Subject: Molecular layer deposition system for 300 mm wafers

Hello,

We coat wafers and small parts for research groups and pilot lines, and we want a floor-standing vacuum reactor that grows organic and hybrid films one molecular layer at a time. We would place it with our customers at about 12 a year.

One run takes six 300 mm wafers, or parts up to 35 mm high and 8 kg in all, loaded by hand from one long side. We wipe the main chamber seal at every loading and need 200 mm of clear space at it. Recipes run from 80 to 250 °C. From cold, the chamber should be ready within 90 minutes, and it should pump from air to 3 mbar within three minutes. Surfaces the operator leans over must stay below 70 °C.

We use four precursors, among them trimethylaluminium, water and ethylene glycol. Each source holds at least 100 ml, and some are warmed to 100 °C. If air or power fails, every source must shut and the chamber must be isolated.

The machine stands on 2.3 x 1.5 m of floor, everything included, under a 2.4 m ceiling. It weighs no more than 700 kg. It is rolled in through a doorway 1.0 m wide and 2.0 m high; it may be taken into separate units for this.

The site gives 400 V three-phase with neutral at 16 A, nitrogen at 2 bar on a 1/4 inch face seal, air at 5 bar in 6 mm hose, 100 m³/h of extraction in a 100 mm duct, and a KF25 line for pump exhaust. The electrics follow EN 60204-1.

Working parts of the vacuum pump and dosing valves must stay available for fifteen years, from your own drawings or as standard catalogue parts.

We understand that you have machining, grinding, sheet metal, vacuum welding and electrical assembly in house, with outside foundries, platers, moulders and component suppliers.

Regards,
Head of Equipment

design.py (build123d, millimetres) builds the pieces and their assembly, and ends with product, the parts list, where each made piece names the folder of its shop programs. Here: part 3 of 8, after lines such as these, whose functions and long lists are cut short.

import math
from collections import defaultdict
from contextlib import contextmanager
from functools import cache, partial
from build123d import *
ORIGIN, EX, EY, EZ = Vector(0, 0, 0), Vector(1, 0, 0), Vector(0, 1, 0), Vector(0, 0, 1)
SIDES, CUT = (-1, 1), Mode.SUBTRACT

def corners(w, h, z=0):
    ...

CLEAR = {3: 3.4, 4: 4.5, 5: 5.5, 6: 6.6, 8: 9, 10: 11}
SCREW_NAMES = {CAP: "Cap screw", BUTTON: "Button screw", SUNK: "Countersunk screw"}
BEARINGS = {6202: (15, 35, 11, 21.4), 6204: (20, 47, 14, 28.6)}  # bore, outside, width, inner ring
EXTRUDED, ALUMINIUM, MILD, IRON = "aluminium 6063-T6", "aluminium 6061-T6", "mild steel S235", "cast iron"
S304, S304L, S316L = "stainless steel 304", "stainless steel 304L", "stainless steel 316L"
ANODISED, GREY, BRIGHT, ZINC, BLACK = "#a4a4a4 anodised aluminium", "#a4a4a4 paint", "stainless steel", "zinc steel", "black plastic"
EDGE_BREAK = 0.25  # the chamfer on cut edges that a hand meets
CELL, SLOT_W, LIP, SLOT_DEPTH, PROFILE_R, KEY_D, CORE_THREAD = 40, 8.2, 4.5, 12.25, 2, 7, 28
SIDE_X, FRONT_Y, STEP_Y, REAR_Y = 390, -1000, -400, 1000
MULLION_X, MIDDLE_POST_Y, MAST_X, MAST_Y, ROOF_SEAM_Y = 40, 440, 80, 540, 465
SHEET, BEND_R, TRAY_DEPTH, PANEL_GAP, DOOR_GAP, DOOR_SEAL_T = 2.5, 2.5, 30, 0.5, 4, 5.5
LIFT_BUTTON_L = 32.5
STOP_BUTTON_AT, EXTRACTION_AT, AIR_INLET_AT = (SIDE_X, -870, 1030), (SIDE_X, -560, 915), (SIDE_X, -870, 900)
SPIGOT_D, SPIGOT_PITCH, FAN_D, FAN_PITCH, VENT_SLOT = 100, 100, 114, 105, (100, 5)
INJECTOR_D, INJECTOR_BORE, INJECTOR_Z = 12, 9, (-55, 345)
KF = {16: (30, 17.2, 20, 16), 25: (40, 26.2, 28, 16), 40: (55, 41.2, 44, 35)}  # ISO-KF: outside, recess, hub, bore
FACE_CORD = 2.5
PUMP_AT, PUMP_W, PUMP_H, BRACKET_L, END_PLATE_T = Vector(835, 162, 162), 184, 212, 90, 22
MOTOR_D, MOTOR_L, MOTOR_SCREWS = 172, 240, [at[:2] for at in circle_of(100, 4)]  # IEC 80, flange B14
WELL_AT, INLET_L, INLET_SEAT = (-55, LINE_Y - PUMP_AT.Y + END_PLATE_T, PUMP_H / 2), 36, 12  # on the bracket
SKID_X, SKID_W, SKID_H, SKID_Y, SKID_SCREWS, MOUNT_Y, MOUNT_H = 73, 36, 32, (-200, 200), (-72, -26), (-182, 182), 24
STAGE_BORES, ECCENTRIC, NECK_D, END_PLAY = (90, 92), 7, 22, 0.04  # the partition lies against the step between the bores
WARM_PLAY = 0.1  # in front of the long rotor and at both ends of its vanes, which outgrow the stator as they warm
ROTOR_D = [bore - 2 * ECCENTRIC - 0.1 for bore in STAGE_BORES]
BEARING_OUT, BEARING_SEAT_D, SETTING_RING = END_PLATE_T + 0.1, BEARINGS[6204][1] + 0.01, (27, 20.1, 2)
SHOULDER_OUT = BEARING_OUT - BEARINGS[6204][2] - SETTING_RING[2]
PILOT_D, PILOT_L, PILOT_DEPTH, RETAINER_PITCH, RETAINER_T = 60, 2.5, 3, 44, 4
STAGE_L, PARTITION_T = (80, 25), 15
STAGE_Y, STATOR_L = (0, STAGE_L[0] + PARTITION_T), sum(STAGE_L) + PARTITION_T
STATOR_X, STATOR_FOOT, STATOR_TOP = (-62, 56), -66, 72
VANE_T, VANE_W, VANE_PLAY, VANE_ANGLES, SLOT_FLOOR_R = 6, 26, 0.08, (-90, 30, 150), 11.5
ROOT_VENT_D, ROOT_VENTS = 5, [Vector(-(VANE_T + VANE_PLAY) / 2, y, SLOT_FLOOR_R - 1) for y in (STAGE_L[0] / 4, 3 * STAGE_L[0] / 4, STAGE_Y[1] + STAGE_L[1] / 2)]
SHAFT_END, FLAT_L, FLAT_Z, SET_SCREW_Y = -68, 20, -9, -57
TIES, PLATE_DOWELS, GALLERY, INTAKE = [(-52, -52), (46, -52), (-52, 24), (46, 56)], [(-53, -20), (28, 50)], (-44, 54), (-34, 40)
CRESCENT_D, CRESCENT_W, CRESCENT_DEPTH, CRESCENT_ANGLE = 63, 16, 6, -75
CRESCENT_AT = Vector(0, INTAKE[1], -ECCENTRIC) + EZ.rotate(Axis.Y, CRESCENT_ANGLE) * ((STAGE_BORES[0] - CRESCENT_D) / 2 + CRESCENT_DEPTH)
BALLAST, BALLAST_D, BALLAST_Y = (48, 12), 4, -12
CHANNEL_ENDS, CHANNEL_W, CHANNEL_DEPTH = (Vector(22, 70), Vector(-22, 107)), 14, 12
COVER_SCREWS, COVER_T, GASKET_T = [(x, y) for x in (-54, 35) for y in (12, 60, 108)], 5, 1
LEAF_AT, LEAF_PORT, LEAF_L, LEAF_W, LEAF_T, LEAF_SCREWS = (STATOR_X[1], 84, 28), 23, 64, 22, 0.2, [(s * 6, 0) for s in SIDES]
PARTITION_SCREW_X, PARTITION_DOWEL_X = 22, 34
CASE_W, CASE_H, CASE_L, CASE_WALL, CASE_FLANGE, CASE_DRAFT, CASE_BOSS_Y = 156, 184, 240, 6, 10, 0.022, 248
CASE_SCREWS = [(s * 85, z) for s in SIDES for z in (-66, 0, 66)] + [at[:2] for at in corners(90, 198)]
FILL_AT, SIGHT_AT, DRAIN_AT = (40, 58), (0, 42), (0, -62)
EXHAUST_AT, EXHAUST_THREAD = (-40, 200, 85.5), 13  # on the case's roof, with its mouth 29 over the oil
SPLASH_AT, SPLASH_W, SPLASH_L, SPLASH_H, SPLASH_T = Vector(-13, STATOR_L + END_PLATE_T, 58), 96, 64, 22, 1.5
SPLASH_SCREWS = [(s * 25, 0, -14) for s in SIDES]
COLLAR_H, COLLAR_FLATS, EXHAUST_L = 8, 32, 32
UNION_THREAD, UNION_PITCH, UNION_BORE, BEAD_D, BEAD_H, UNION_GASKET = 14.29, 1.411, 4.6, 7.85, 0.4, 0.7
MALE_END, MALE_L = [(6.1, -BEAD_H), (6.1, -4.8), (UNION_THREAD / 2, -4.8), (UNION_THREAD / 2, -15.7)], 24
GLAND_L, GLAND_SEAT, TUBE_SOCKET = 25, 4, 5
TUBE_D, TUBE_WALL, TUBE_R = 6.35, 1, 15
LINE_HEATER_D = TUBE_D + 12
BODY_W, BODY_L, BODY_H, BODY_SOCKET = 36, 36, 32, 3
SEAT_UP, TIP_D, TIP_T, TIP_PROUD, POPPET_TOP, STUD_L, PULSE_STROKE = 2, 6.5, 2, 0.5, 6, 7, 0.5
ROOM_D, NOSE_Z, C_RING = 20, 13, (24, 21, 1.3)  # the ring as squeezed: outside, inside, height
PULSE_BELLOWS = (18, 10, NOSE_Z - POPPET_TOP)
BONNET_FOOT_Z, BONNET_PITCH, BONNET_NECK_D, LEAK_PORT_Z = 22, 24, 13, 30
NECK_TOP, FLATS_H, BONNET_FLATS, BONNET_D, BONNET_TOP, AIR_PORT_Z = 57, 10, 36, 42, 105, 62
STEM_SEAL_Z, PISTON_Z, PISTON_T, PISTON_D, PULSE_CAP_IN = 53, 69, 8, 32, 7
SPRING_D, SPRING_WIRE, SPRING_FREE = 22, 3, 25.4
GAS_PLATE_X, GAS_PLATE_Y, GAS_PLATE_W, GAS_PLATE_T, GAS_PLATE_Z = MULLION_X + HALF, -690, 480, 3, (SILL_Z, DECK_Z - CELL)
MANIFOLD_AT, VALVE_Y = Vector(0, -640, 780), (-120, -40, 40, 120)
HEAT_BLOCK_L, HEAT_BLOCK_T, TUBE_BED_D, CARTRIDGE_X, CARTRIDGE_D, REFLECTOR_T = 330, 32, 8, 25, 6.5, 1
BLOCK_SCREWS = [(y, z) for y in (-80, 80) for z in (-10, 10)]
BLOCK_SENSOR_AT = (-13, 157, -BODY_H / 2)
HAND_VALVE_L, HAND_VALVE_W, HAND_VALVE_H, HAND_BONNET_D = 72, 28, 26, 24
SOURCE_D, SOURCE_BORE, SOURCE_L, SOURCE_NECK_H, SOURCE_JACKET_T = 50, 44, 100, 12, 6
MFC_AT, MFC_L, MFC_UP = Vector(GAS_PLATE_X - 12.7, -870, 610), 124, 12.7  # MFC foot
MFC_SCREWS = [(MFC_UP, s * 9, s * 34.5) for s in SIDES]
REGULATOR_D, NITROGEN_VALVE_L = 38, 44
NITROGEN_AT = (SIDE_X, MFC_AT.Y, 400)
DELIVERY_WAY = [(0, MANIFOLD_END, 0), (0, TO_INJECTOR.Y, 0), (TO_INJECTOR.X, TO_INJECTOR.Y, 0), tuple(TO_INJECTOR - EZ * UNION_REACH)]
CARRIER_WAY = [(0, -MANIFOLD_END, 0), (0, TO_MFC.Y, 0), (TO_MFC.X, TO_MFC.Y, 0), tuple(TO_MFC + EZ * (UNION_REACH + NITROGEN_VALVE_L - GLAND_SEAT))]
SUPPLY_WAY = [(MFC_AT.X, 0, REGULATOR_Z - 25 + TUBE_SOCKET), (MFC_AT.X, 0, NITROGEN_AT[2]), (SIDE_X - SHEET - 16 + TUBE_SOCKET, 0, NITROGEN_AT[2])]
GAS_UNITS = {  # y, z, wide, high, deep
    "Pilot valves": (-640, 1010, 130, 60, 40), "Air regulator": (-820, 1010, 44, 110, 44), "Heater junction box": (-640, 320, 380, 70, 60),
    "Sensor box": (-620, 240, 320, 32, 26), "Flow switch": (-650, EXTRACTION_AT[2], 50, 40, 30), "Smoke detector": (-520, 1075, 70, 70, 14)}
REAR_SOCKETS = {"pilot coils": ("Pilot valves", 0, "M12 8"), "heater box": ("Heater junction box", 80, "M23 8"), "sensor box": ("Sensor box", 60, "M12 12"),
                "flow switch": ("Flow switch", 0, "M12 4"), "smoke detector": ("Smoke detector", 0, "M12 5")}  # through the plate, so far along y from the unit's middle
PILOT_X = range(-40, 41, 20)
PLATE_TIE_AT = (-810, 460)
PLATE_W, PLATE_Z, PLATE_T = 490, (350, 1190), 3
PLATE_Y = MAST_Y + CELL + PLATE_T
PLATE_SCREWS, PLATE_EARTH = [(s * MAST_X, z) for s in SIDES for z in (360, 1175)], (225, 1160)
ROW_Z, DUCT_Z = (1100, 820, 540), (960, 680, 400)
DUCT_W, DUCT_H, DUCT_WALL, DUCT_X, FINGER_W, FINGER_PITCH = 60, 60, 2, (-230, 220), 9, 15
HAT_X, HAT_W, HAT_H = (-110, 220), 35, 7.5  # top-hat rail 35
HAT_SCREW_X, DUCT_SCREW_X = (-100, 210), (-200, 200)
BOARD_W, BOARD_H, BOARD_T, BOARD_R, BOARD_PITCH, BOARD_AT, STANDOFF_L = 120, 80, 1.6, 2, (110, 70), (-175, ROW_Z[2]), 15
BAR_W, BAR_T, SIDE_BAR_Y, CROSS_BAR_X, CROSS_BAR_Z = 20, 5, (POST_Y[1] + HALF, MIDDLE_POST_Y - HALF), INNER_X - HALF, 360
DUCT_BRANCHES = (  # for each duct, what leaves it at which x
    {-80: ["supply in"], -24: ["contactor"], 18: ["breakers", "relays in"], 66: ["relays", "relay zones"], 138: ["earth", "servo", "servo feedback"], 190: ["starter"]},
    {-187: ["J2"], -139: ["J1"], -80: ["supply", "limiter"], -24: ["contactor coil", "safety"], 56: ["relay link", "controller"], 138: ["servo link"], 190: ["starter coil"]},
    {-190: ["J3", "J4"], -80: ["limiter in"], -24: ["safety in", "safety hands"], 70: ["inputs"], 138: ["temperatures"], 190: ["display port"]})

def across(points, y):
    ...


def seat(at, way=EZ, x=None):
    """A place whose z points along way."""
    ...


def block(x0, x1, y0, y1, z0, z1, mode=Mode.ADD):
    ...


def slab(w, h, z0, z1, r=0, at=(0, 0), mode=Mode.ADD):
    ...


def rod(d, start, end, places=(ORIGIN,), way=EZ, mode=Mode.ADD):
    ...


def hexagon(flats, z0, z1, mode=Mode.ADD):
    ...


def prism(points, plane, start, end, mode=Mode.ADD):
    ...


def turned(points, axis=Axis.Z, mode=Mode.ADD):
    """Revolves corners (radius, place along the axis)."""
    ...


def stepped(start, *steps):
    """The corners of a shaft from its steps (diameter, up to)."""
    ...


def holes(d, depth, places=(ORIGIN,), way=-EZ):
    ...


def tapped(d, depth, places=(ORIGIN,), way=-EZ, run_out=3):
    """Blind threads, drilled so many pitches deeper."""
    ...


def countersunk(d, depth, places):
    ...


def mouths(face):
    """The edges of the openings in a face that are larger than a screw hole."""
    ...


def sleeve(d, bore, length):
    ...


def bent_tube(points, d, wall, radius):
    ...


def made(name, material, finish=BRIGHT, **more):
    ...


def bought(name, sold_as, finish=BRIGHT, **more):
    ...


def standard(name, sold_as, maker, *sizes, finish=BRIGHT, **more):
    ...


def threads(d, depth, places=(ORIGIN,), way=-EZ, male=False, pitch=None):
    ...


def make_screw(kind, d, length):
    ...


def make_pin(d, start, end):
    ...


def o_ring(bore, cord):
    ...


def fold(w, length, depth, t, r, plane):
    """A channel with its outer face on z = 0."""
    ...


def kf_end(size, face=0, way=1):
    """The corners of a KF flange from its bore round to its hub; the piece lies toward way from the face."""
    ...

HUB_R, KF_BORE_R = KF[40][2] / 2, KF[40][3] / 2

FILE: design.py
@made("Pump inlet", S304L)
def make_pump_inlet():
    with BuildPart() as piece:
        turned([*kf_end(40), (HUB_R, INLET_L - INLET_SEAT - 1), (HUB_R - 0.03, INLET_L - INLET_SEAT - 1), (HUB_R - 0.03, INLET_L), (KF_BORE_R, INLET_L)])
    return piece.part


@made("Pump skid", ALUMINIUM, GREY)
def make_pump_skid():
    front, rear = SKID_Y
    with BuildPart() as piece:
        prism([(front, -SKID_H), (rear, -SKID_H), (rear, -14), (rear - 20, 0), (front + 20, 0), (front, -14)], Plane.YZ, -SKID_W / 2, SKID_W / 2)
        chamfer(piece.edges().filter_by(Axis.X, reverse=True) + piece.edges().filter_by(Axis.X).group_by(Axis.Z)[0], EDGE_BREAK)
        holes(CLEAR[8], SKID_H, [(0, y) for y in SKID_SCREWS])
        holes(15, 13, [(0, y, -SKID_H) for y in SKID_SCREWS], EZ)
        tapped(6, 14, [(0, y, -SKID_H) for y in MOUNT_Y], EZ)
        chamfer(mouths(piece.faces().sort_by(Axis.Z)[0]), EDGE_BREAK)
    return piece.part


def end_plate(way, float_room=0):
    far, web = END_PLATE_T + PILOT_L, SHOULDER_OUT - 1.1
    block(*STATOR_X, 0, way.Y * END_PLATE_T, STATOR_FOOT, STATOR_TOP)
    holes(NECK_D + 0.2, far, way=way)
    rod(41, web, far, way=way, mode=CUT)
    rod(BEARING_SEAT_D, BEARING_OUT - BEARINGS[6204][2] - float_room, far, way=way, mode=CUT)
    holes(6.03, END_PLATE_T, across(PLATE_DOWELS, 0), way)
    holes(CLEAR[8], END_PLATE_T, across(TIES, 0), way)


@made("Front end plate", IRON, "cast iron")
def make_front_end_plate():
    """Its pilot centres the block on the bracket. Its bearing floats, since the warm rotor grows 0.05 more than the stator."""
    with BuildPart() as piece:
        rod(PILOT_D - 0.03, 0, END_PLATE_T + PILOT_L, way=-EY)
        end_plate(-EY, 0.3)
        holes(18, END_PLATE_T, across([GALLERY], 0), -EY)
        holes(BALLAST_D, END_PLATE_T, across([BALLAST], 0), -EY)
    return piece.part


@made("Rear end plate", IRON, "cast iron")
def make_rear_end_plate():
    """Its bearing stands 0.1 proud, so that the retainer clamps it, and locates the rotor."""
    with BuildPart() as piece:
        end_plate(EY)
        tapped(4, 10, [(x, END_PLATE_T, z) for x, z, _ in corners(RETAINER_PITCH, RETAINER_PITCH)], -EY)
        tapped(4, 10, [SPLASH_AT + at - EY * STATOR_L for at in SPLASH_SCREWS], -EY)
    return piece.part


@made("Setting ring", "steel C45", "steel")
def make_setting_ring():
    """The rear one is lapped at assembly, until the rotor stands midway in its end play."""
    return sleeve(*SETTING_RING)


@made("Bearing retainer", MILD, "blackened steel")
def make_bearing_retainer():
    with BuildPart() as piece:
        slab(RETAINER_PITCH + 14, RETAINER_PITCH + 14, 0, RETAINER_T, 5)
        holes(41, RETAINER_T, way=EZ)
        holes(CLEAR[4], RETAINER_T, corners(RETAINER_PITCH, RETAINER_PITCH), EZ)
    return piece.part


@bought("Preload spring", "wave spring 46 x 40 for a bearing of 47, free height 5, 150 N at 2.9", "steel", material="spring steel", grams=5)
def make_preload_spring():
    """Takes the end play out of both bearings."""
    return sleeve(46, 40, END_PLATE_T + PILOT_DEPTH - BEARING_OUT)


@made("Splash plate", S304)
def make_splash_plate():
    """Keeps the froth from the exhaust."""
    with BuildPart() as piece:
        fold(2 * SPLASH_L, SPLASH_W, SPLASH_H, SPLASH_T, SPLASH_T, Plane.YZ)
        split(bisect_by=Plane.XZ)
        holes(CLEAR[4], SPLASH_T, [Vector(at) - EY * SPLASH_L for at in SPLASH_SCREWS], EY)
    return piece.part


@made("Pump stator", IRON, "cast iron")
def make_pump_stator():
    """Gas comes by gallery and intake to the long stage, over the channel to the short one, and out under the leaf."""
    with BuildPart() as piece:
        block(*STATOR_X, 0, STATOR_L, STATOR_FOOT, STATOR_TOP)
        holes(STAGE_BORES[0], STATOR_L, [EZ * -ECCENTRIC], EY)
        rod(STAGE_BORES[1], STAGE_L[0], STATOR_L, [EZ * -ECCENTRIC], EY, CUT)
        holes(BALLAST_D, STATOR_L, across([BALLAST], 0), EY)
        with BuildSketch(Plane.XZ.offset(-STATOR_L)):  # leads the ballast air into the short stage
            SlotCenterPoint((BALLAST[0] - 5, BALLAST[1]), BALLAST, BALLAST_D + 1)
        extrude(amount=2, mode=CUT)
        holes(CLEAR[8], STATOR_L, across(TIES, 0), EY)
        for y, way in ((0, EY), (STATOR_L, -EY)):
            holes(5.99, 9, across(PLATE_DOWELS, y), way)
            holes(5.8, 11, across(PLATE_DOWELS, y), way)
        holes(18, INTAKE[1] + 5, across([GALLERY], 0), EY)
        holes(20, STATOR_TOP - 18, [(*INTAKE, STATOR_TOP)])
        rod(CRESCENT_D, -CRESCENT_W / 2, CRESCENT_W / 2, [CRESCENT_AT], EY, CUT)  # keeps each cell open to the intake until it is largest
        with BuildSketch(Plane.XY.offset(STATOR_TOP)):
            SlotCenterPoint((CHANNEL_ENDS[0] + CHANNEL_ENDS[1]) / 2, CHANNEL_ENDS[0], CHANNEL_W)
        extrude(amount=-CHANNEL_DEPTH, mode=CUT)
        holes(12, STATOR_TOP, CHANNEL_ENDS, EZ)
        tapped(5, 8, [(*at, STATOR_TOP) for at in COVER_SCREWS])
        holes(10, STATOR_X[1], [Vector(LEAF_AT) + EY * (s * LEAF_PORT) for s in SIDES], -EX)
        tapped(4, 8.5, [Vector(LEAF_AT) + EZ * x for x, _ in LEAF_SCREWS], -EX)
        holes(6, -STATOR_FOOT, [EY * CHANNEL_ENDS[1].Y])  # for the oil jet
    return piece.part


def stator_lid(t):
    slab(STATOR_X[1] - STATOR_X[0], STATOR_L - 1, 0, t, 3, (sum(STATOR_X) / 2, STATOR_L / 2))
    holes(CLEAR[5], t, COVER_SCREWS, EZ)


@made("Stator cover", MILD, "blackened steel")
def make_stator_cover():
    """With its screws sunk, it clears the cast oil case by more than 4."""
    with BuildPart() as piece:
        stator_lid(COVER_T)
        countersunk(5, COVER_T, [(*at, COVER_T) for at in COVER_SCREWS])
    return piece.part


@made("Cover gasket", "rubber FKM", "black rubber")
def make_cover_gasket():
    with BuildPart() as piece:
        stator_lid(GASKET_T)
    return piece.part


@made("Valve leaf", "stainless spring steel 301", flexible=True)
def make_valve_leaf():
    with BuildPart() as piece:
        slab(LEAF_W, LEAF_L, 0, LEAF_T, 6)
        holes(CLEAR[4], LEAF_T, LEAF_SCREWS, EZ)
    return piece.part


@made("Leaf stop", MILD, "blackened steel")
def make_leaf_stop():
    with BuildPart() as piece:
        prism([(-6, 0), (6, 0), (LEAF_L / 2, 2), (LEAF_L / 2, 5), (-LEAF_L / 2, 5), (-LEAF_L / 2, 2)], Plane.YZ, -LEAF_W / 2, LEAF_W / 2)
        holes(CLEAR[4], 5, LEAF_SCREWS, EZ)
    return piece.part


@made("Pump rotor", "steel C45", "steel")
def make_pump_rotor():
    """Vents in each slot's leading wall join the room under the vane to the cell ahead of it."""
    end = STATOR_L + END_PLATE_T - 0.5
    with BuildPart() as piece:
        turned(stepped(SHAFT_END, (19.98, -BEARING_OUT), (20.01, -SHOULDER_OUT), (NECK_D, WARM_PLAY), (ROTOR_D[0], STAGE_L[0] - END_PLAY), (NECK_D, STAGE_Y[1] + END_PLAY),
                       (ROTOR_D[1], STATOR_L - END_PLAY), (NECK_D, STATOR_L + SHOULDER_OUT), (20.01, end)), Axis.Y)
        tapped(8, 17, [EY * end], -EY)
        block(-10, 10, SHAFT_END, SHAFT_END + FLAT_L, FLAT_Z - 2, FLAT_Z, CUT)
        with Locations(*[Rot(0, angle, 0) for angle in VANE_ANGLES]):
            block(-(VANE_T + VANE_PLAY) / 2, (VANE_T + VANE_PLAY) / 2, 0, STATOR_L, SLOT_FLOOR_R, ROTOR_D[1], CUT)
            holes(ROOT_VENT_D, ROTOR_D[1], ROOT_VENTS, EZ)
    return piece.part


def vane(length, play):
    with BuildPart() as piece:
        rod(VANE_T, play, length - play, way=EY)
        block(VANE_T / 2 - VANE_W, 0, play, length - play, -VANE_T / 2, VANE_T / 2)
    return piece.part


@made("Long vane", "phenolic laminate", "brown plastic")
def make_long_vane():
    return vane(STAGE_L[0], WARM_PLAY)


@made("Short vane", "phenolic laminate", "brown plastic")
def make_short_vane():
    return vane(STAGE_L[1], END_PLAY)


def partition_half(side):
    rod(STAGE_BORES[1] - 0.04, -PARTITION_T / 2, PARTITION_T / 2, [EZ * -ECCENTRIC], EY)
    rod(NECK_D + 0.1, -PARTITION_T, PARTITION_T, way=EY, mode=CUT)
    slab(2 * STAGE_BORES[1], 2 * PARTITION_T, 0, -side * STAGE_BORES[1], mode=CUT)


def pair(x, z=0):
    return [(s * x, 0, z) for s in SIDES]


@made("Upper partition", IRON, "cast iron")
def make_upper_partition():
    with BuildPart() as piece:
        partition_half(1)
        holes(CLEAR[5], 12, pair(PARTITION_SCREW_X), EZ)
        holes(10, ROTOR_D[1], pair(PARTITION_SCREW_X, 12), EZ)
        holes(4.03, 9, pair(PARTITION_DOWEL_X), EZ)
        holes(3.8, 11, pair(PARTITION_DOWEL_X), EZ)
    return piece.part


@made("Lower partition", IRON, "cast iron")
def make_lower_partition():
    with BuildPart() as piece:
        partition_half(-1)
        tapped(5, 10, pair(PARTITION_SCREW_X))
        holes(3.99, 9, pair(PARTITION_DOWEL_X))
        holes(3.8, 11, pair(PARTITION_DOWEL_X))
    return piece.part


def tapered(w, h, r, y0, y1, inset, at=(0, 0)):
    """A block along y with round corners, whose sides lean in by inset."""
    ends = []
    for y, less in ((y0, 0), (y1, inset)):
        with BuildSketch(Plane((at[0], y, at[1]), EX, -EY)) as outline:
            RectangleRounded(w - 2 * less, h - 2 * less, r - less)
        ends.append(outline.sketch)
    loft(ends)


def case_outside(stock=0):
    with BuildPart() as body:
        tapered(PUMP_W + 2 * stock * CASE_DRAFT, PUMP_H + 2 * stock * CASE_DRAFT, 4, -stock, CASE_FLANGE, (CASE_FLANGE + stock) * CASE_DRAFT)
        tapered(CASE_W, CASE_H, 18, 0, CASE_L, CASE_L * CASE_DRAFT)
        with Locations(*[seat(at, EY) for at in across([FILL_AT, SIGHT_AT, DRAIN_AT], CASE_L)]):
            high = CASE_BOSS_Y - CASE_L + stock
            Cone(20, 20 - 0.05 * high, high, align=(Align.CENTER, Align.CENTER, Align.MIN))
    return body.part


def case_hollow(start=0):
    less, end, (x, y, z) = CASE_WALL + start * CASE_DRAFT, CASE_L - CASE_WALL, EXHAUST_AT
    with BuildPart() as room:
        tapered(CASE_W - 2 * less, CASE_H - 2 * less, 18 - less, start, end, (end - start) * CASE_DRAFT)
        block(-CASE_W / 2, x + 18, y - 18, CASE_L, z - EXHAUST_THREAD, CASE_H / 2, CUT)  # the pad for the exhaust's thread
    return room.part


@made("Oil case", "aluminium A356", GREY, threads=threads(24, EXHAUST_THREAD, [EXHAUST_AT], pitch=1.5))
def make_oil_case():
    with BuildPart() as piece:
        add(case_outside())
        add(case_hollow(), mode=CUT)
        holes(CLEAR[6], CASE_FLANGE, across(CASE_SCREWS, 0), EY)
        holes(24, EXHAUST_THREAD, [EXHAUST_AT])
        holes(COLLAR_FLATS + 6, CASE_WALL, [EXHAUST_AT], EZ)
        holes(20, 20, across([FILL_AT, SIGHT_AT, DRAIN_AT], CASE_BOSS_Y), -EY)
    return piece.part


@made("Case gasket", "rubber FKM", "black rubber")
def make_case_gasket():
    with BuildPart() as piece:
        slab(PUMP_W, PUMP_H, 0, GASKET_T, 4)
        slab(CASE_W - 2 * CASE_WALL, CASE_H - 2 * CASE_WALL, 0, GASKET_T, 12, mode=CUT)
        holes(CLEAR[6], GASKET_T, CASE_SCREWS, EZ)
    return piece.part


@made("Pump exhaust", S304, threads=threads(24, EXHAUST_THREAD - 3, [EZ * -3], male=True, pitch=1.5))
def make_pump_exhaust():
    bore, hub, collar = KF[25][3] / 2, KF[25][2] / 2, COLLAR_FLATS / 2 + 2
    with BuildPart() as piece:
        turned([(bore, -EXHAUST_THREAD), (12, -EXHAUST_THREAD), (12, -3), (10.8, -3), (10.8, 0), (collar, 0), (collar, COLLAR_H), (hub, COLLAR_H), *kf_end(25, EXHAUST_L, -1)])
        for s in SIDES:
            block(-collar, collar, s * COLLAR_FLATS / 2, s * COLLAR_FLATS, 0, COLLAR_H, CUT)
    return piece.part


@bought("Mist filter", "coalescing oil mist filter KF25, 30 m3/h, draining back", GREY, material="aluminium A380", grams=700)
def make_mist_filter():
    hub, high = KF[25][2] / 2, 160
    with BuildPart() as piece:
        turned([*kf_end(25), (hub, 22), (42, 28), (42, high - 28), (hub, high - 22), *kf_end(25, high, -1)])
    return piece.part


@bought("Ballast valve", "gas ballast valve M10: filter, jet 1.2 and non-return ball", "nickel", material="brass C360", threads=threads(10, 9, male=True))
def make_ballast_valve():
    """Its air keeps water and glycol from condensing in the oil."""
    with BuildPart() as piece:
        turned(stepped(-9, (10, 0), (13, 20)))
        hexagon(14, 0, 6)
        rod(1.2, -9, 20, mode=CUT)
    return piece.part


@bought("Oil jet", "screw-in jet M6, bore 0.5, with a ball check that opens at 0.3 bar", material=S304, threads=threads(6, 8, male=True))
def make_oil_jet():
    """It shuts as soon as the stopped pump is aired."""
    with BuildPart() as piece:
        rod(6, -8, 0)
        hexagon(10, 0, 7)
        rod(0.5, -8, 7, mode=CUT)
    return piece.part


def make_plug():
    with BuildPart() as piece:
        turned(stepped(-10, (20, 0), (27, 2)))
        hexagon(22, 2, 9)
    return piece.part


PUMP_MOTOR = "three-phase motor IEC 80 B14, smooth case, 400 V 750 W, 1440 rpm"


@bought("Pump motor case", PUMP_MOTOR, GREY, material="aluminium A380", grams=12300, threads=threads(6, 12, across(MOTOR_SCREWS, 0), -EY))
def make_pump_motor_case():
    with BuildPart() as piece:
        turned([(0, -MOTOR_L), (MOTOR_D / 2 - 10, -MOTOR_L), (MOTOR_D / 2, 16 - MOTOR_L), (MOTOR_D / 2, 0), (40, 0), (40, 3), (0, 3)], Axis.Y)
        rod(18, 0, MOTOR_D / 2 + 10, [EY * -30], -EZ)  # cable entry
        holes(19.1, 43, [EY * 3], -EY)
        holes(6, 12, across(MOTOR_SCREWS, 0), -EY)
    return piece.part


@bought("Pump motor shaft", PUMP_MOTOR, "steel", material="steel C45")
def make_pump_motor_shaft():
    with BuildPart() as piece:
        rod(19, -39.9, 40, way=EY)
        block(-3, 3, 8, 40, 0, 12)  # key 6 x 6
    return piece.part


@bought("Pump coupling", "jaw coupling 40 x 50, bores 19 with keyway and 20", "steel", material="sintered steel", grams=250, threads=threads(6, 10, [EZ * -10]))
def make_pump_coupling():
    with BuildPart() as piece:
        rod(40, -38, 12, way=EY)
        rod(18.98, -38, 12, way=EY, mode=CUT)
        rod(20, -13, 12, way=EY, mode=CUT)
        block(-3, 3, -38, -13, 0, 12.3, CUT)
        holes(6, 20)
    return piece.part


@bought("Pump mount", "rubber buffer 24 x 24 with stud M6", "grey rubber", material="rubber NR", threads=threads(6, 12, way=EZ, male=True))
def make_pump_mount():
    with BuildPart() as piece:
        turned(stepped(-MOUNT_H, (24, 0), (6, 12)))
    return piece.part


# ---------------------------------------------------------------- Gas supply

def bead():
    with Locations((0, 0, -2 * BEAD_H)):
        Torus(BEAD_D / 2, 2 * BEAD_H)


@cache
def male_end():
    with BuildPart() as end:
        turned([(0, -BEAD_H), *MALE_END, (0, MALE_END[-1][1])])
        bead()
        hexagon(15.9, -MALE_L, MALE_END[-1][1])
    return end.part


def male_threads(*tips):
    """tips: (place of the bead, the way it points)."""
    return [t for at, way in tips for t in threads(UNION_THREAD, 10.9, [Vector(at) - way * 4.8], -way, True, UNION_PITCH)]


def both_ends(length):
    return [(EZ * (s * length / 2), EZ * s) for s in SIDES]


def through_unit(length):
    """Two male ends on the body that is there, and the passage between them."""
    for at, way in both_ends(length):
        add(male_end().moved(seat(at, way)))
    rod(UNION_BORE, -length, length, mode=CUT)


@made("Face seal male", S316L, threads=male_threads((ORIGIN, EZ)))
def make_face_seal_male():
    with BuildPart() as piece:
        add(male_end())
        rod(INJECTOR_BORE - 0.1, -MALE_L - 4, -MALE_L)
        holes(UNION_BORE, MALE_L + 4)
    return piece.part


@made("Face seal gland", S316L)
def make_face_seal_gland():
    with BuildPart() as piece:
        turned(stepped(-GLAND_L, (8.9, -4.8), (12.65, -2.5), (11.4, -BEAD_H)))
        bead()
        holes(UNION_BORE, GLAND_L)
        holes(6.4, TUBE_SOCKET, [EZ * -GLAND_L], EZ)
    return piece.part


@bought("Face seal nut", "face seal 1/4 female nut", material=S316L, threads=threads(UNION_THREAD, 12, [EZ * 12.7], pitch=UNION_PITCH))
def make_face_seal_nut():
    with BuildPart() as piece:
        hexagon(19.05, -7.9, 12.7)
        rod(UNION_THREAD, -4.8, 12.7, mode=CUT)
        holes(9.1, 7.9)
    return piece.part


@made("Pulse valve body", S316L)
def make_pulse_valve_body():
    """The carrier sweeps round the seat, through whose middle the precursor rises."""
    top = BODY_H / 2
    with BuildPart() as piece:
        slab(BODY_W, BODY_L, -top, top, 2)
        turned([(0, top), (ROOM_D / 2, top), (ROOM_D / 2, -3), (4, -3), (4, SEAT_UP), (0, SEAT_UP)], mode=CUT)
        holes(C_RING[0] + 0.1, C_RING[2], [EZ * top])
        tapped(4, 8, corners(BONNET_PITCH, BONNET_PITCH, top))
        rod(4, -top, top, mode=CUT)
        holes(9, GLAND_SEAT, [EZ * -top], EZ)
        for s in SIDES:
            holes(4.5, BODY_L / 2 - 9, [EY * (s * BODY_L / 2)], EY * -s)
            holes(6.4, BODY_SOCKET, [EY * (s * BODY_L / 2)], EY * -s)
    return piece.part


@made("Pulse valve bellows", S316L)
def make_pulse_valve_bellows():
    """Laser welded to the lips of poppet and bonnet. Its 24 leaves share the stroke, and bend with 100 MPa."""
    return sleeve(*PULSE_BELLOWS)


@bought("Bonnet seal", "metal C-ring 24 x 1.6, nickel plated, seats with 3 kN", "nickel", material="nickel alloy 625")
def make_bonnet_seal():
    return sleeve(*C_RING)


@made("Pulse valve poppet", S316L, threads=threads(4, STUD_L - 2, [EZ * (POPPET_TOP + STUD_L)], male=True))
def make_pulse_valve_poppet():
    with BuildPart() as piece:
        hexagon(12, SEAT_UP + TIP_PROUD, POPPET_TOP - 0.5)
        turned(stepped(POPPET_TOP - 0.5, (PULSE_BELLOWS[1] + 1, POPPET_TOP), (3, POPPET_TOP + 2), (4, POPPET_TOP + STUD_L)))
        holes(TIP_D, TIP_T, [EZ * SEAT_UP], EZ)
    return piece.part


@made("Pulse valve tip", "PFA", "white plastic")
def make_pulse_valve_tip():
    return make_pin(TIP_D + 0.08, 0, TIP_T)


@made("Pulse valve bonnet", S316L, threads=threads(36, 6, [EZ * BONNET_TOP], pitch=1))
def make_pulse_valve_bonnet():
    """Its foot squeezes the C-ring down to a metal stop; the thin neck keeps the air cylinder under 80 C on a body at 150."""
    floor = PISTON_Z - 1
    with BuildPart() as piece:
        turned(stepped(NOSE_Z, (PULSE_BELLOWS[0], NOSE_Z + 0.7), (ROOM_D - 0.05, BODY_H / 2), (BONNET_D, BONNET_FOOT_Z), (BONNET_NECK_D, NECK_TOP), (BONNET_D, BONNET_TOP)))
        turned([(0, NOSE_Z), (4.05, NOSE_Z), (4.05, floor - 0.57), (5, floor), (PISTON_D / 2, floor), (PISTON_D / 2, BONNET_TOP - 11),
                (PISTON_D / 2 + 0.7, BONNET_TOP - 9), (18, BONNET_TOP - 9), (18, BONNET_TOP), (0, BONNET_TOP)], mode=CUT)
        for s in SIDES:
            block(s * BONNET_FLATS / 2, s * BONNET_D, -BONNET_D, BONNET_D, NOSE_Z, NECK_TOP + FLATS_H, CUT)
            block(-BONNET_D, BONNET_D, s * BODY_L / 2, s * BONNET_D, NOSE_Z, BONNET_FOOT_Z, CUT)
        holes(CLEAR[4], BONNET_FOOT_Z, corners(BONNET_PITCH, BONNET_PITCH, BONNET_FOOT_Z))
        holes(1.5, BONNET_NECK_D, [EZ * LEAK_PORT_Z], -EX)  # vents the bellows, and takes the helium of the leak test
        tapped(5, 5.5, [(-BONNET_FLATS / 2, 0, AIR_PORT_Z)], EX, 5)
        holes(2.5, floor - AIR_PORT_Z, [(-10.5, 0, floor)])
    return piece.part


@made("Pulse valve piston", S316L, threads=threads(4, STUD_L + 2, [EZ * POPPET_TOP], EZ))
def make_pulse_valve_piston():
    foot, middle, top = POPPET_TOP, PISTON_Z + PISTON_T / 2, BONNET_TOP - PULSE_CAP_IN - PULSE_STROKE
    with BuildPart() as piece:
        turned(stepped(foot, (8, STEM_SEAL_Z - 1.3), (5, STEM_SEAL_Z + 1.3), (8, PISTON_Z), (PISTON_D - 0.1, middle - 1.3), (PISTON_D - 3, middle + 1.3),
                       (PISTON_D - 0.1, PISTON_Z + PISTON_T), (15, top)))
        tapped(4, STUD_L + 2, [EZ * foot], EZ, 2)
        slab(20, 2, top - 2, top, mode=CUT)
    return piece.part


@made("Pulse valve spring", "spring steel", "steel")
def make_pulse_valve_spring():
    return sleeve(SPRING_D, SPRING_D - 2 * SPRING_WIRE, BONNET_TOP - PULSE_CAP_IN - PISTON_Z - PISTON_T)


@made("Pulse valve cap", ALUMINIUM, "blue anodised aluminium", threads=threads(36, PULSE_CAP_IN - 2, [EZ * -2], male=True, pitch=1))
def make_pulse_valve_cap():
    with BuildPart() as piece:
        turned(stepped(-PULSE_CAP_IN, (36, -2), (34.5, 0), (BONNET_D, 5)))
        rod(2, -PULSE_CAP_IN, 5, mode=CUT)
        holes(4, 4, pair(14, 5))
    return piece.part


@made("Link tube", S316L)
def make_link_tube():
    return sleeve(TUBE_D, TUBE_D - 2 * TUBE_WALL, VALVE_Y[1] - VALVE_Y[0] - BODY_L + 2 * BODY_SOCKET)


@made("Delivery tube", S316L)
def make_delivery_tube():
    return bent_tube(DELIVERY_WAY, TUBE_D, TUBE_WALL, TUBE_R)


@made("Carrier tube", S316L)
def make_carrier_tube():
    return bent_tube(CARRIER_WAY, TUBE_D, TUBE_WALL, TUBE_R)


@made("Supply tube", S316L)
def make_supply_tube():
    return bent_tube(SUPPLY_WAY, TUBE_D, TUBE_WALL, TUBE_R)


def heater_block():
    block(-HEAT_BLOCK_T, 0, -HEAT_BLOCK_L / 2, HEAT_BLOCK_L / 2, -BODY_H / 2, BODY_H / 2)
    for y in VALVE_Y:
        slab(BODY_W, BODY_L + 2, -BODY_H, BODY_H, at=(0, y), mode=CUT)
    rod(TUBE_BED_D, -HEAT_BLOCK_L, HEAT_BLOCK_L, way=EY, mode=CUT)
    holes(CLEAR[5], HEAT_BLOCK_T, [(0, y, z) for y, z in BLOCK_SCREWS], -EX)


@made("Front heater block", ALUMINIUM, "aluminium")
def make_front_heater_block():
    with BuildPart() as piece:
        heater_block()
        rod(CARTRIDGE_D, -HEAT_BLOCK_L, HEAT_BLOCK_L, [EX * -CARTRIDGE_X], EY, CUT)
        holes(4, BODY_H, [EX * -CARTRIDGE_X])  # for the cartridge's set screw
        tapped(6, 9, [BLOCK_SENSOR_AT], EZ)
    return piece.part


@made("Rear heater block", ALUMINIUM, "aluminium")
def make_rear_heater_block():
    with BuildPart() as piece:
        heater_block()
    return piece.part


@made("Reflector", S304)
def make_reflector():
    with BuildPart() as piece:
        slab(HEAT_BLOCK_L, BODY_H + 16, 0, REFLECTOR_T, 4)
        holes(CLEAR[5], REFLECTOR_T, BLOCK_SCREWS, EZ)
    return piece.part

@made("Manifold spacer", S304)
def make_manifold_spacer():
    return sleeve(10, 6, GAS_PLATE_X - HEAT_BLOCK_T - REFLECTOR_T)


@made("Source cylinder", S316L)
def make_source_cylinder():
    with BuildPart() as piece:
        rod(SOURCE_D, -SOURCE_L, 0)
        chamfer(piece.edges().sort_by(Axis.Z)[0], 1.5)
        holes(SOURCE_BORE, SOURCE_L - 4)
    return piece.part


@made("Source neck", S316L)
def make_source_neck():
    with BuildPart() as piece:
        turned([(0, -3), (SOURCE_BORE / 2 - 0.1, -3), (SOURCE_BORE / 2 - 0.1, 0), (SOURCE_D / 2, 0), (SOURCE_D / 2, 5), (8, SOURCE_NECK_H), (0, SOURCE_NECK_H)])
        rod(UNION_BORE, -3, SOURCE_NECK_H, mode=CUT)
        holes(9, GLAND_SEAT, [EZ * SOURCE_NECK_H])
    return piece.part


GAS_PLATE_PLACE = seat((GAS_PLATE_X + GAS_PLATE_T, GAS_PLATE_Y, sum(GAS_PLATE_Z) / 2), EX)


def unit_screws(name):
    return pair(GAS_UNITS[name][2] / 2 - 8)


def rear_socket(name):
    unit, offset, _ = REAR_SOCKETS[name]
    return GAS_UNITS[unit][0] + offset, GAS_UNITS[unit][1]


def gas_plate_screws(side):
    return [(MULLION_X, GAS_PLATE_Y + s * 160, GAS_PLATE_Z[side > 0]) for s in SIDES]


@made("Gas plate", S304)
def make_gas_plate():
    def through(d, places):
        rod(d, -GAS_PLATE_T, GAS_PLATE_T, [local(Vector(GAS_PLATE_X, y, z)) for y, z in places], mode=CUT)

    local = Plane(GAS_PLATE_PLACE).to_local_coords
    with BuildPart() as piece:
        fold(GAS_PLATE_Z[1] - GAS_PLATE_Z[0], GAS_PLATE_W, CELL, GAS_PLATE_T, 4, Plane.YZ)
        for s in SIDES:
            holes(CLEAR[6], GAS_PLATE_T, [local(Vector(at)) for at in gas_plate_screws(s)], EY * -s)
        through(CLEAR[5], [(MANIFOLD_AT.Y + y, MANIFOLD_AT.Z + z) for y, z in BLOCK_SCREWS])
        through(CLEAR[4], [(MFC_AT.Y + y, MFC_AT.Z + z) for _, y, z in MFC_SCREWS])
        through(CLEAR[4], [(y + at[0], z) for name, (y, z, *_) in GAS_UNITS.items() for at in unit_screws(name)])
        through(60, [NITROGEN_AT[1:], AIR_INLET_AT[1:]])
        through(SPIGOT_D + 4, [EXTRACTION_AT[1:]])
        for name, (_, _, plug) in REAR_SOCKETS.items():
            through(32 if plug.startswith("M23") else 20, [rear_socket(name)])
        through(6, [(PLATE_TIE_AT[0], PLATE_TIE_AT[1] + s * 6) for s in SIDES])  # for cable ties
    return piece.part


HAND_VALVE = "quarter-turn diaphragm valve, face seal 1/4 male"


@bought("Hand valve", HAND_VALVE, material=S316L, grams=230, threads=male_threads(*both_ends(HAND_VALVE_L)))
def make_hand_valve():
    with BuildPart() as piece:
        slab(HAND_VALVE_W, HAND_VALVE_W, -HAND_VALVE_H / 2, HAND_VALVE_H / 2)
        rod(HAND_BONNET_D, 0, 42, way=-EX)
        holes(8.1, 12, [EX * -42], EX)
        through_unit(HAND_VALVE_L)
    return piece.part


@bought("Hand valve handle", HAND_VALVE, "blue anodised aluminium", material=ALUMINIUM, grams=25)
def make_hand_valve_handle():
    with BuildPart() as piece:
        rod(8, 30.1, 43, way=-EX)
        rod(24, 42.1, 54, way=-EX)
        block(-54, -45, -4, 4, -34, 0)
    return piece.part


@bought("Source jacket", "wrap-round heating jacket for cylinder 50, its valve and unions, 230 V 120 W, with Pt1000, thermal fuse and straps", "#b4502c rubber",
        material="silicone", grams=260)
def make_source_jacket():
    """It reaches up to the heater block. Its wire lies closer round valve and unions, which run 10 K over the cylinder."""
    union = GLAND_L - GLAND_SEAT + UNION_GASKET + HAND_VALVE_L / 2
    valve, top, nut = SOURCE_NECK_H + union, SOURCE_NECK_H + 2 * union - 1, 22
    with BuildPart() as piece:
        turned(stepped(-SOURCE_L - SOURCE_JACKET_T, (SOURCE_D + 2 * SOURCE_JACKET_T, SOURCE_NECK_H + SOURCE_JACKET_T), (nut + 2 * SOURCE_JACKET_T, top)))
        with Locations(EZ * valve):
            Box(*[size + 2 * SOURCE_JACKET_T for size in (HAND_VALVE_W, HAND_VALVE_W, HAND_VALVE_H)])
        turned(stepped(-SOURCE_L, (SOURCE_D - 0.4, SOURCE_NECK_H), (nut, top)), mode=CUT)
        slab(HAND_VALVE_W, HAND_VALVE_W, valve - HAND_VALVE_H / 2, valve + HAND_VALVE_H / 2, mode=CUT)
        holes(HAND_BONNET_D + 1, HAND_VALVE_W, [EZ * valve], -EX)
    return piece.part


@bought("Line heater", "wrap-round heating sleeve for tube 6.35, 230 V 120 W, self-limiting at 150 C", "#b4502c rubber", material="silicone", grams=200)
def make_line_heater():
    return bent_tube([(0, HEAT_BLOCK_L / 2 + 2, 0), *DELIVERY_WAY[1:3], tuple(Vector(DELIVERY_WAY[3]) - EZ * 8)], LINE_HEATER_D, 6.1, TUBE_R)


@bought("Flow controller", "mass flow controller, nitrogen 1 l/min, 24 V 4 W, face seal 1/4 male", material=S316L, grams=900,
        threads=male_threads(*both_ends(MFC_L)) + threads(4, 7, MFC_SCREWS, -EX))
def make_flow_controller():
    with BuildPart() as piece:
        block(-110, MFC_UP, -14, 14, -40, 40)
        holes(4, 7, MFC_SCREWS, -EX)
        through_unit(MFC_L)
    return piece.part


@bought("Nitrogen regulator", "pressure regulator 0.5 to 3 bar, weld sockets, with a push-in 6 side outlet", material=S316L, grams=450)
def make_nitrogen_regulator():
    with BuildPart() as piece:
        rod(REGULATOR_D, -60, MFC_UP - 0.5, way=EX)
        rod(REGULATOR_D + 6, -85, -60, way=EX)
        rod(13, -25, 25)
        rod(UNION_BORE, -25, 25, mode=CUT)
        holes(9, GLAND_SEAT, [EZ * 25])
        holes(6.4, TUBE_SOCKET, [EZ * -25], EZ)
    return piece.part


@bought("Nitrogen valve", "diaphragm valve, opened by air at 4 to 6 bar and shut by its spring, weld sockets, push-in 4", material=S316L, grams=350)
def make_nitrogen_valve():
    """Shuts the carrier nitrogen whenever the stop valve's pilot is vented."""
    half = NITROGEN_VALVE_L / 2
    with BuildPart() as piece:
        slab(24, 24, -half, half)
        rod(36, 10, 80, way=-EX)
        rod(UNION_BORE, -half, half, mode=CUT)
        holes(9, GLAND_SEAT, [EZ * -half], EZ)
        holes(6.4, TUBE_SOCKET, [EZ * half])
    return piece.part


@bought("Nitrogen inlet", "bulkhead face seal 1/4 male with weld socket", material=S316L, threads=threads(UNION_THREAD, 25.2, way=EZ, male=True, pitch=UNION_PITCH))
def make_nitrogen_inlet():
    with BuildPart() as piece:
        turned([(0, 30 - BEAD_H), *[(r, 30 + z) for r, z in MALE_END[:3]], (UNION_THREAD / 2, 0), (5.5, 0), (5.5, -16), (0, -16)])
        hexagon(19, -7, 0)
        with Locations(EZ * 30):
            bead()
        rod(UNION_BORE, -16, 30, mode=CUT)
        holes(6.4, TUBE_SOCKET, [EZ * -16], EZ)
    return piece.part


@bought("Air fitting", "compression fitting M5 for hose 4, 200 C", material=S316L, threads=threads(5, 4, male=True))
def make_air_fitting():
    with BuildPart() as piece:
        rod(5, -4, 0)
        hexagon(8, 0, 16)
        rod(2.5, -4, 16, mode=CUT)
    return piece.part


def gas_unit(name):
    """The case of a unit that is screwed to the gas plate from behind."""
    _, _, wide, high, deep = GAS_UNITS[name]
    slab(wide, high, 0, deep, 3)
    holes(4, 8, unit_screws(name), EZ)


@bought("Pilot valves", "valve island, five 3/2 solenoid pilots 24 V 1 W, normally vented, the fifth with a second outlet below", "aluminium", material=ALUMINIUM, grams=520,
        threads=threads(4, 8, unit_screws("Pilot valves"), EZ))
def make_pilot_valves():
    with BuildPart() as piece:
        gas_unit("Pilot valves")
        for x in PILOT_X:
            slab(15, 30, 40, 62, 2, (x, 13))
    return piece.part


@bought("Air regulator", "filter regulator 0.5 to 8 bar with gauge, push-in 6", "aluminium", material="aluminium A380", grams=220,
        threads=threads(4, 8, unit_screws("Air regulator"), EZ))
def make_air_regulator():
    with BuildPart() as piece:
        gas_unit("Air regulator")
        rod(32, 55, 80, [EZ * 22], EY)
        rod(36, 44, 58, [EY * 25])
    return piece.part


@bought("Heater junction box", "distribution box with six heater sockets 230 V and a master plug M23", "grey plastic", material="PC V0", grams=600,
        threads=threads(4, 8, unit_screws("Heater junction box"), EZ))
def make_heater_junction_box():
    with BuildPart() as piece:
        gas_unit("Heater junction box")
    return piece.part


@bought("Sensor box", "passive distribution box with five sockets M8 and a master plug M12, screened", "grey plastic", material="PC V0", grams=200,
        threads=threads(4, 8, unit_screws("Sensor box"), EZ))
def make_sensor_box():
    with BuildPart() as piece:
        gas_unit("Sensor box")
    return piece.part


@bought("Flow switch", "calorimetric air flow switch 24 V 1 W, opens under 2.5 m/s", "grey plastic", material="PBT-GF30 V0", grams=120,
        threads=threads(4, 8, unit_screws("Flow switch"), EZ))
def make_flow_switch():
    """Its probe stands in the mouth of the extraction duct."""
    with BuildPart() as piece:
        gas_unit("Flow switch")
        rod(10, 22, 85, [EZ * 8], -EX)
    return piece.part


@bought("Smoke detector", "smoke and heat detector 24 V 1 W with opening contact", "white plastic", material="PC V0", grams=100,
        threads=threads(4, 8, unit_screws("Smoke detector"), EZ))
def make_smoke_detector():
    with BuildPart() as piece:
        gas_unit("Smoke detector")
        turned([(0, 14), (32, 14), (24, 42), (0, 42)])
    return piece.part


# ---------------------------------------------------------------- Electrics

def on_plate(x, z, out=0, along=EX):
    return seat((x, PLATE_Y + out, z), EY, along)


HAT_SCREWS = [(x, z) for z in ROW_Z for x in HAT_SCREW_X]
DUCT_SCREWS = [(x, z) for z in DUCT_Z for x in DUCT_SCREW_X]
BOARD_SCREWS = [(BOARD_AT[0] + x, BOARD_AT[1] + z) for x, z, _ in corners(*BOARD_PITCH)]


@made("Mounting plate", "galvanised steel DX51D", ZINC)
def make_mounting_plate():
    with BuildPart() as piece:
        slab(PLATE_W, PLATE_Z[1] - PLATE_Z[0], -PLATE_T, 0, 8, (0, -sum(PLATE_Z) / 2))
        for d, places in ((CLEAR[6], PLATE_SCREWS), (6, [PLATE_EARTH]), (4, HAT_SCREWS + DUCT_SCREWS), (3, BOARD_SCREWS)):
            holes(d, PLATE_T, [(x, -z) for x, z in places])
    return piece.part


@made("Valve driver board", "FR4", "green plastic")
def make_valve_driver_board():
    with BuildPart() as piece:
        slab(BOARD_W, BOARD_H, 0, BOARD_T, BOARD_R)
        holes(3.2, BOARD_T, corners(*BOARD_PITCH), EZ)
    return piece.part


@bought("Board pillar", "hexagon pillar M3 x 15, male and female", "nickel", material="brass C360", threads=threads(3, 5, male=True) + threads(3, 8, [EZ * STANDOFF_L]))
def make_board_pillar():
    with BuildPart() as piece:
        hexagon(5, 0, STANDOFF_L)
        rod(3, -5, 0)
        holes(3, 8, [EZ * STANDOFF_L])
    return piece.part


@bought("Top-hat rail", "top-hat rail 35 x 7.5, 330 long", ZINC, material="galvanised steel DX51D")
def make_top_hat_rail():
    with BuildPart() as piece:
        block(*HAT_X, -13.5, 13.5, 0, HAT_H)
        block(*HAT_X, -HAT_W / 2, HAT_W / 2, HAT_H - 1, HAT_H)
        block(*HAT_X, -12.5, 12.5, 1, HAT_H, CUT)
        holes(CLEAR[4], 1, [(x, 0) for x in HAT_SCREW_X], EZ)
    return piece.part


@bought("Wiring duct", "slotted wiring duct 60 x 60 with retaining fingers, 450 long", "grey plastic", material="PVC")
def make_wiring_duct():
    """Fingers are broken out where wires leave."""
    exits = [x for branches in DUCT_BRANCHES for x in branches]
    fingers = [(x + FINGER_PITCH / 2, 0) for x in range(*DUCT_X, FINGER_PITCH) if min(abs(x + FINGER_PITCH / 2 - at) for at in exits) > 17]
    with BuildPart() as piece:
        block(*DUCT_X, -DUCT_W / 2, DUCT_W / 2, 0, 10)
        with Locations(*fingers):
            Box(FINGER_W, DUCT_W, DUCT_H, align=(Align.CENTER, Align.CENTER, Align.MIN))
        block(*DUCT_X, DUCT_WALL - DUCT_W / 2, DUCT_W / 2 - DUCT_WALL, DUCT_WALL, DUCT_H - DUCT_WALL, CUT)
        block(*DUCT_X, -8, 8, DUCT_WALL, DUCT_H, CUT)
        holes(CLEAR[4], DUCT_WALL, [(x, 0) for x in DUCT_SCREW_X], EZ)
    return piece.part


def make_lacing_bar(pitch):
    with BuildPart() as piece:
        slab(pitch + BAR_W, BAR_W, 0, BAR_T, 3)
        holes(CLEAR[6], BAR_T, pair(pitch / 2), EZ)
    return piece.part


def make_switchgear(wide, high, deep):
    """Two sprung catches snap behind the lips of the rail."""
    with BuildPart() as piece:
        slab(wide, high, 3, deep - 16)
        slab(wide, 45, 3, deep)
        half = [(HAT_W / 2 + 0.4, 3), (HAT_W / 2 - 0.6, HAT_H - 1), (HAT_W / 2, HAT_H - 1), (HAT_W / 2, 20), (HAT_W / 2 - 1, 20), (HAT_W / 2 - 1, HAT_H)]
        prism(half + [(-y, z) for y, z in half[::-1]], Plane.YZ, -wide / 2, wide / 2, CUT)
        for s in SIDES:
            slab(wide, 1, 3, 20, at=(0, s * (HAT_W / 2 + 2)), mode=CUT)
    return piece.part


def make_panel_head(barrel, bore, *steps):
    """What shows outside a panel, on a threaded barrel through it."""
    with BuildPart() as piece:
        turned(stepped(-14, (barrel, 0), *steps))
        if bore:
            rod(bore, -14, steps[-1][1], mode=CUT)
    return piece.part


@bought("Lift button", "push button 16 with one closing and one opening contact 24 V, screw terminals", "#707070 plastic", material="PA6 V0",
        threads=threads(16, 14, male=True, pitch=1))
def make_lift_button():
    with BuildPart() as piece:
        turned(stepped(-LIFT_BUTTON_L, (14.5, -14), (16, 0), (19, 2), (14, 3.5)))
    return piece.part


def make_contact_block(barrel, wide, high, deep):
    with BuildPart() as piece:
        slab(wide, high, 0, deep, 2)
        holes(barrel, 14, way=EZ)
    return piece.part


@bought("Extraction spigot", "flanged wall connector for duct 100", ZINC, material="galvanised steel DX51D", threads=threads(5, 4, corners(SPIGOT_PITCH, SPIGOT_PITCH), EZ))
def make_extraction_spigot():
    with BuildPart() as piece:
        slab(SPIGOT_PITCH + 20, SPIGOT_PITCH + 20, 0, 4, 8)
        rod(SPIGOT_D, -45, 45)
        rod(SPIGOT_D - 2, -45, 45, mode=CUT)
        holes(5, 4, corners(SPIGOT_PITCH, SPIGOT_PITCH), EZ)
    return piece.part


@bought("Extraction duct", "spiral duct 100, cut to length", ZINC, material="galvanised steel DX51D")
def make_extraction_duct():
    """It draws through the gas plate, from over the sources and their valves."""
    return sleeve(SPIGOT_D + 1.4, SPIGOT_D + 0.2, SIDE_X - SHEET - GAS_PLATE_X + 1)


@bought("Fan", "fan 120 x 38 with finger guards, 24 V 5 W", BLACK, material="PBT-GF30 V0", grams=300, threads=threads(4, 10, corners(FAN_PITCH, FAN_PITCH), EZ))
def make_fan():
    with BuildPart() as piece:
        slab(120, 120, 0, 38, 5)
        holes(FAN_D, 38, way=EZ)
        for d in range(FAN_D - 12, 50, -14):
            rod(d, 0, 2)
            holes(d - 4, 2, way=EZ)
        slab(116, 5, 0, 3)
        rod(48, 0, 36)
        holes(4, 10, corners(FAN_PITCH, FAN_PITCH), EZ)
    return piece.part


# ---------------------------------------------------------------- The fitter's words: each places copies and writes its step of the order

PLACES, BODIES, LISTS = defaultdict(list), defaultdict(list, frame=[]), defaultdict(list)
FRAMES, RIDING, STEPS = [Location()], ["frame"], [LISTS["order"]]


@contextmanager
def pushed(stack, item):
    stack.append(item)
    yield item
    stack.pop()


def placed(place):
    return FRAMES[-1] * (place if isinstance(place, Location) else Pos(Vector(place)))


def within(place):
    return pushed(FRAMES, placed(place))


def riding(body):
    return pushed(RIDING, body)


def spot(at):
    return [round(v, 3) for v in placed(at).position]


def aim(way):
    return [round(v, 6) for v in placed(way).position - FRAMES[-1].position]


def copy_of(name, place, body=None):
    PLACES[name].append(placed(place))
    copy = f"{name}-{len(PLACES[name])}"
    BODIES[body or RIDING[-1]].append(copy)
    return copy


def step(copies, way=EZ, travel=60, path=None, **how):
    route = {"path": [aim(move) for move in path]} if path else {} if "in_place" in how or "along" in how else {"from": aim(way), "travel": travel}
    STEPS[-1].append({"put": copies, **(route | how if STEPS[-1] else {})})
    return copies


def put_all(name, places, *route, **how):
    return step([copy_of(name, place) for place in places], *route, **how)


def put(name, place=ORIGIN, *route, **how):
    return put_all(name, [place], *route, **how)[0]


def put_unit(fixed, moving, body, place, *route):
    return step([copy_of(fixed, place), copy_of(moving, place, body)], *route)


@contextmanager
def group(title, *route, **how):
    """What is built aside, and then fitted as one."""
    LISTS["groups"].append(title)
    name = f"{title} {LISTS['groups'].count(title)}"
    with pushed(STEPS, []) as steps:
        yield
    first = not STEPS[-1]
    STEPS[-1].append({"group": name, "steps": steps})
    STEPS[-1].append({"put": ["@" + name]}) if first else step(["@" + name], *route, **how)


def join(kind, first, *others):
    LISTS["joins"] += [[first, other, kind] for other in others]
    return first


def joint(name, kind, at, axis, **more):
    LISTS["joints"].append({"name": name, "type": kind, "on": RIDING[-1], "moves": name, "at": spot(at), "axis": aim(axis), **more})
    return name


def stops(name, ends, *between):
    LISTS["stops"] += [{"joint": name, "at": end, "between": between} for end in ends]


def next_copy(name):
    return f"{name}-{len(PLACES[name]) + 1}"


def screws(kind, d, length, places, out=EZ, *onward):
    """places: under the heads, which stand toward out; onward: the rest of their way out of the machine."""
    name = standard(f"{SCREW_NAMES[kind]} M{d}x{length}", f"{kind} M{d}x{length}", make_screw, kind, d, length)
    return put_all(name, [seat(at, out) for at in places], path=[out * (length + 2), *onward])


def bearing(size, place, way, shaft_body):
    bore, outside, width, race = BEARINGS[size]
    outer = standard(f"Bearing {size} outer ring", f"BEARING {size}", sleeve, outside, race + 0.2, width)
    inner = standard(f"Bearing {size} inner ring", f"BEARING {size}", sleeve, race, bore, width)
    return put_unit(outer, inner, shaft_body, place, way, 90)


def face_ring(groove, place, way):
    """An O-ring in a groove (bore, outside, depth) of the face at that place."""
    return put(o_ring(groove[0], FACE_CORD), seat(Vector(place) + way * (FACE_CORD / 2 - groove[2]), way), way, 20)


TERMINALS, HOLDS = {}, {}


def hold(name, at, along, **by):
    """Where a harness is held, or branches."""
    HOLDS[name] = {**by, "at": spot(at), "along": aim(along)}


def terminal(name, copy, by, at, out, row=None, **more):
    """Where a wire, cable or hose ends on a copy."""
    TERMINALS[name] = {"on": copy, "by": by, "at": spot(at), "out": aim(out), **({} if row is None else {"row": aim(row)}), **more}
    return copy
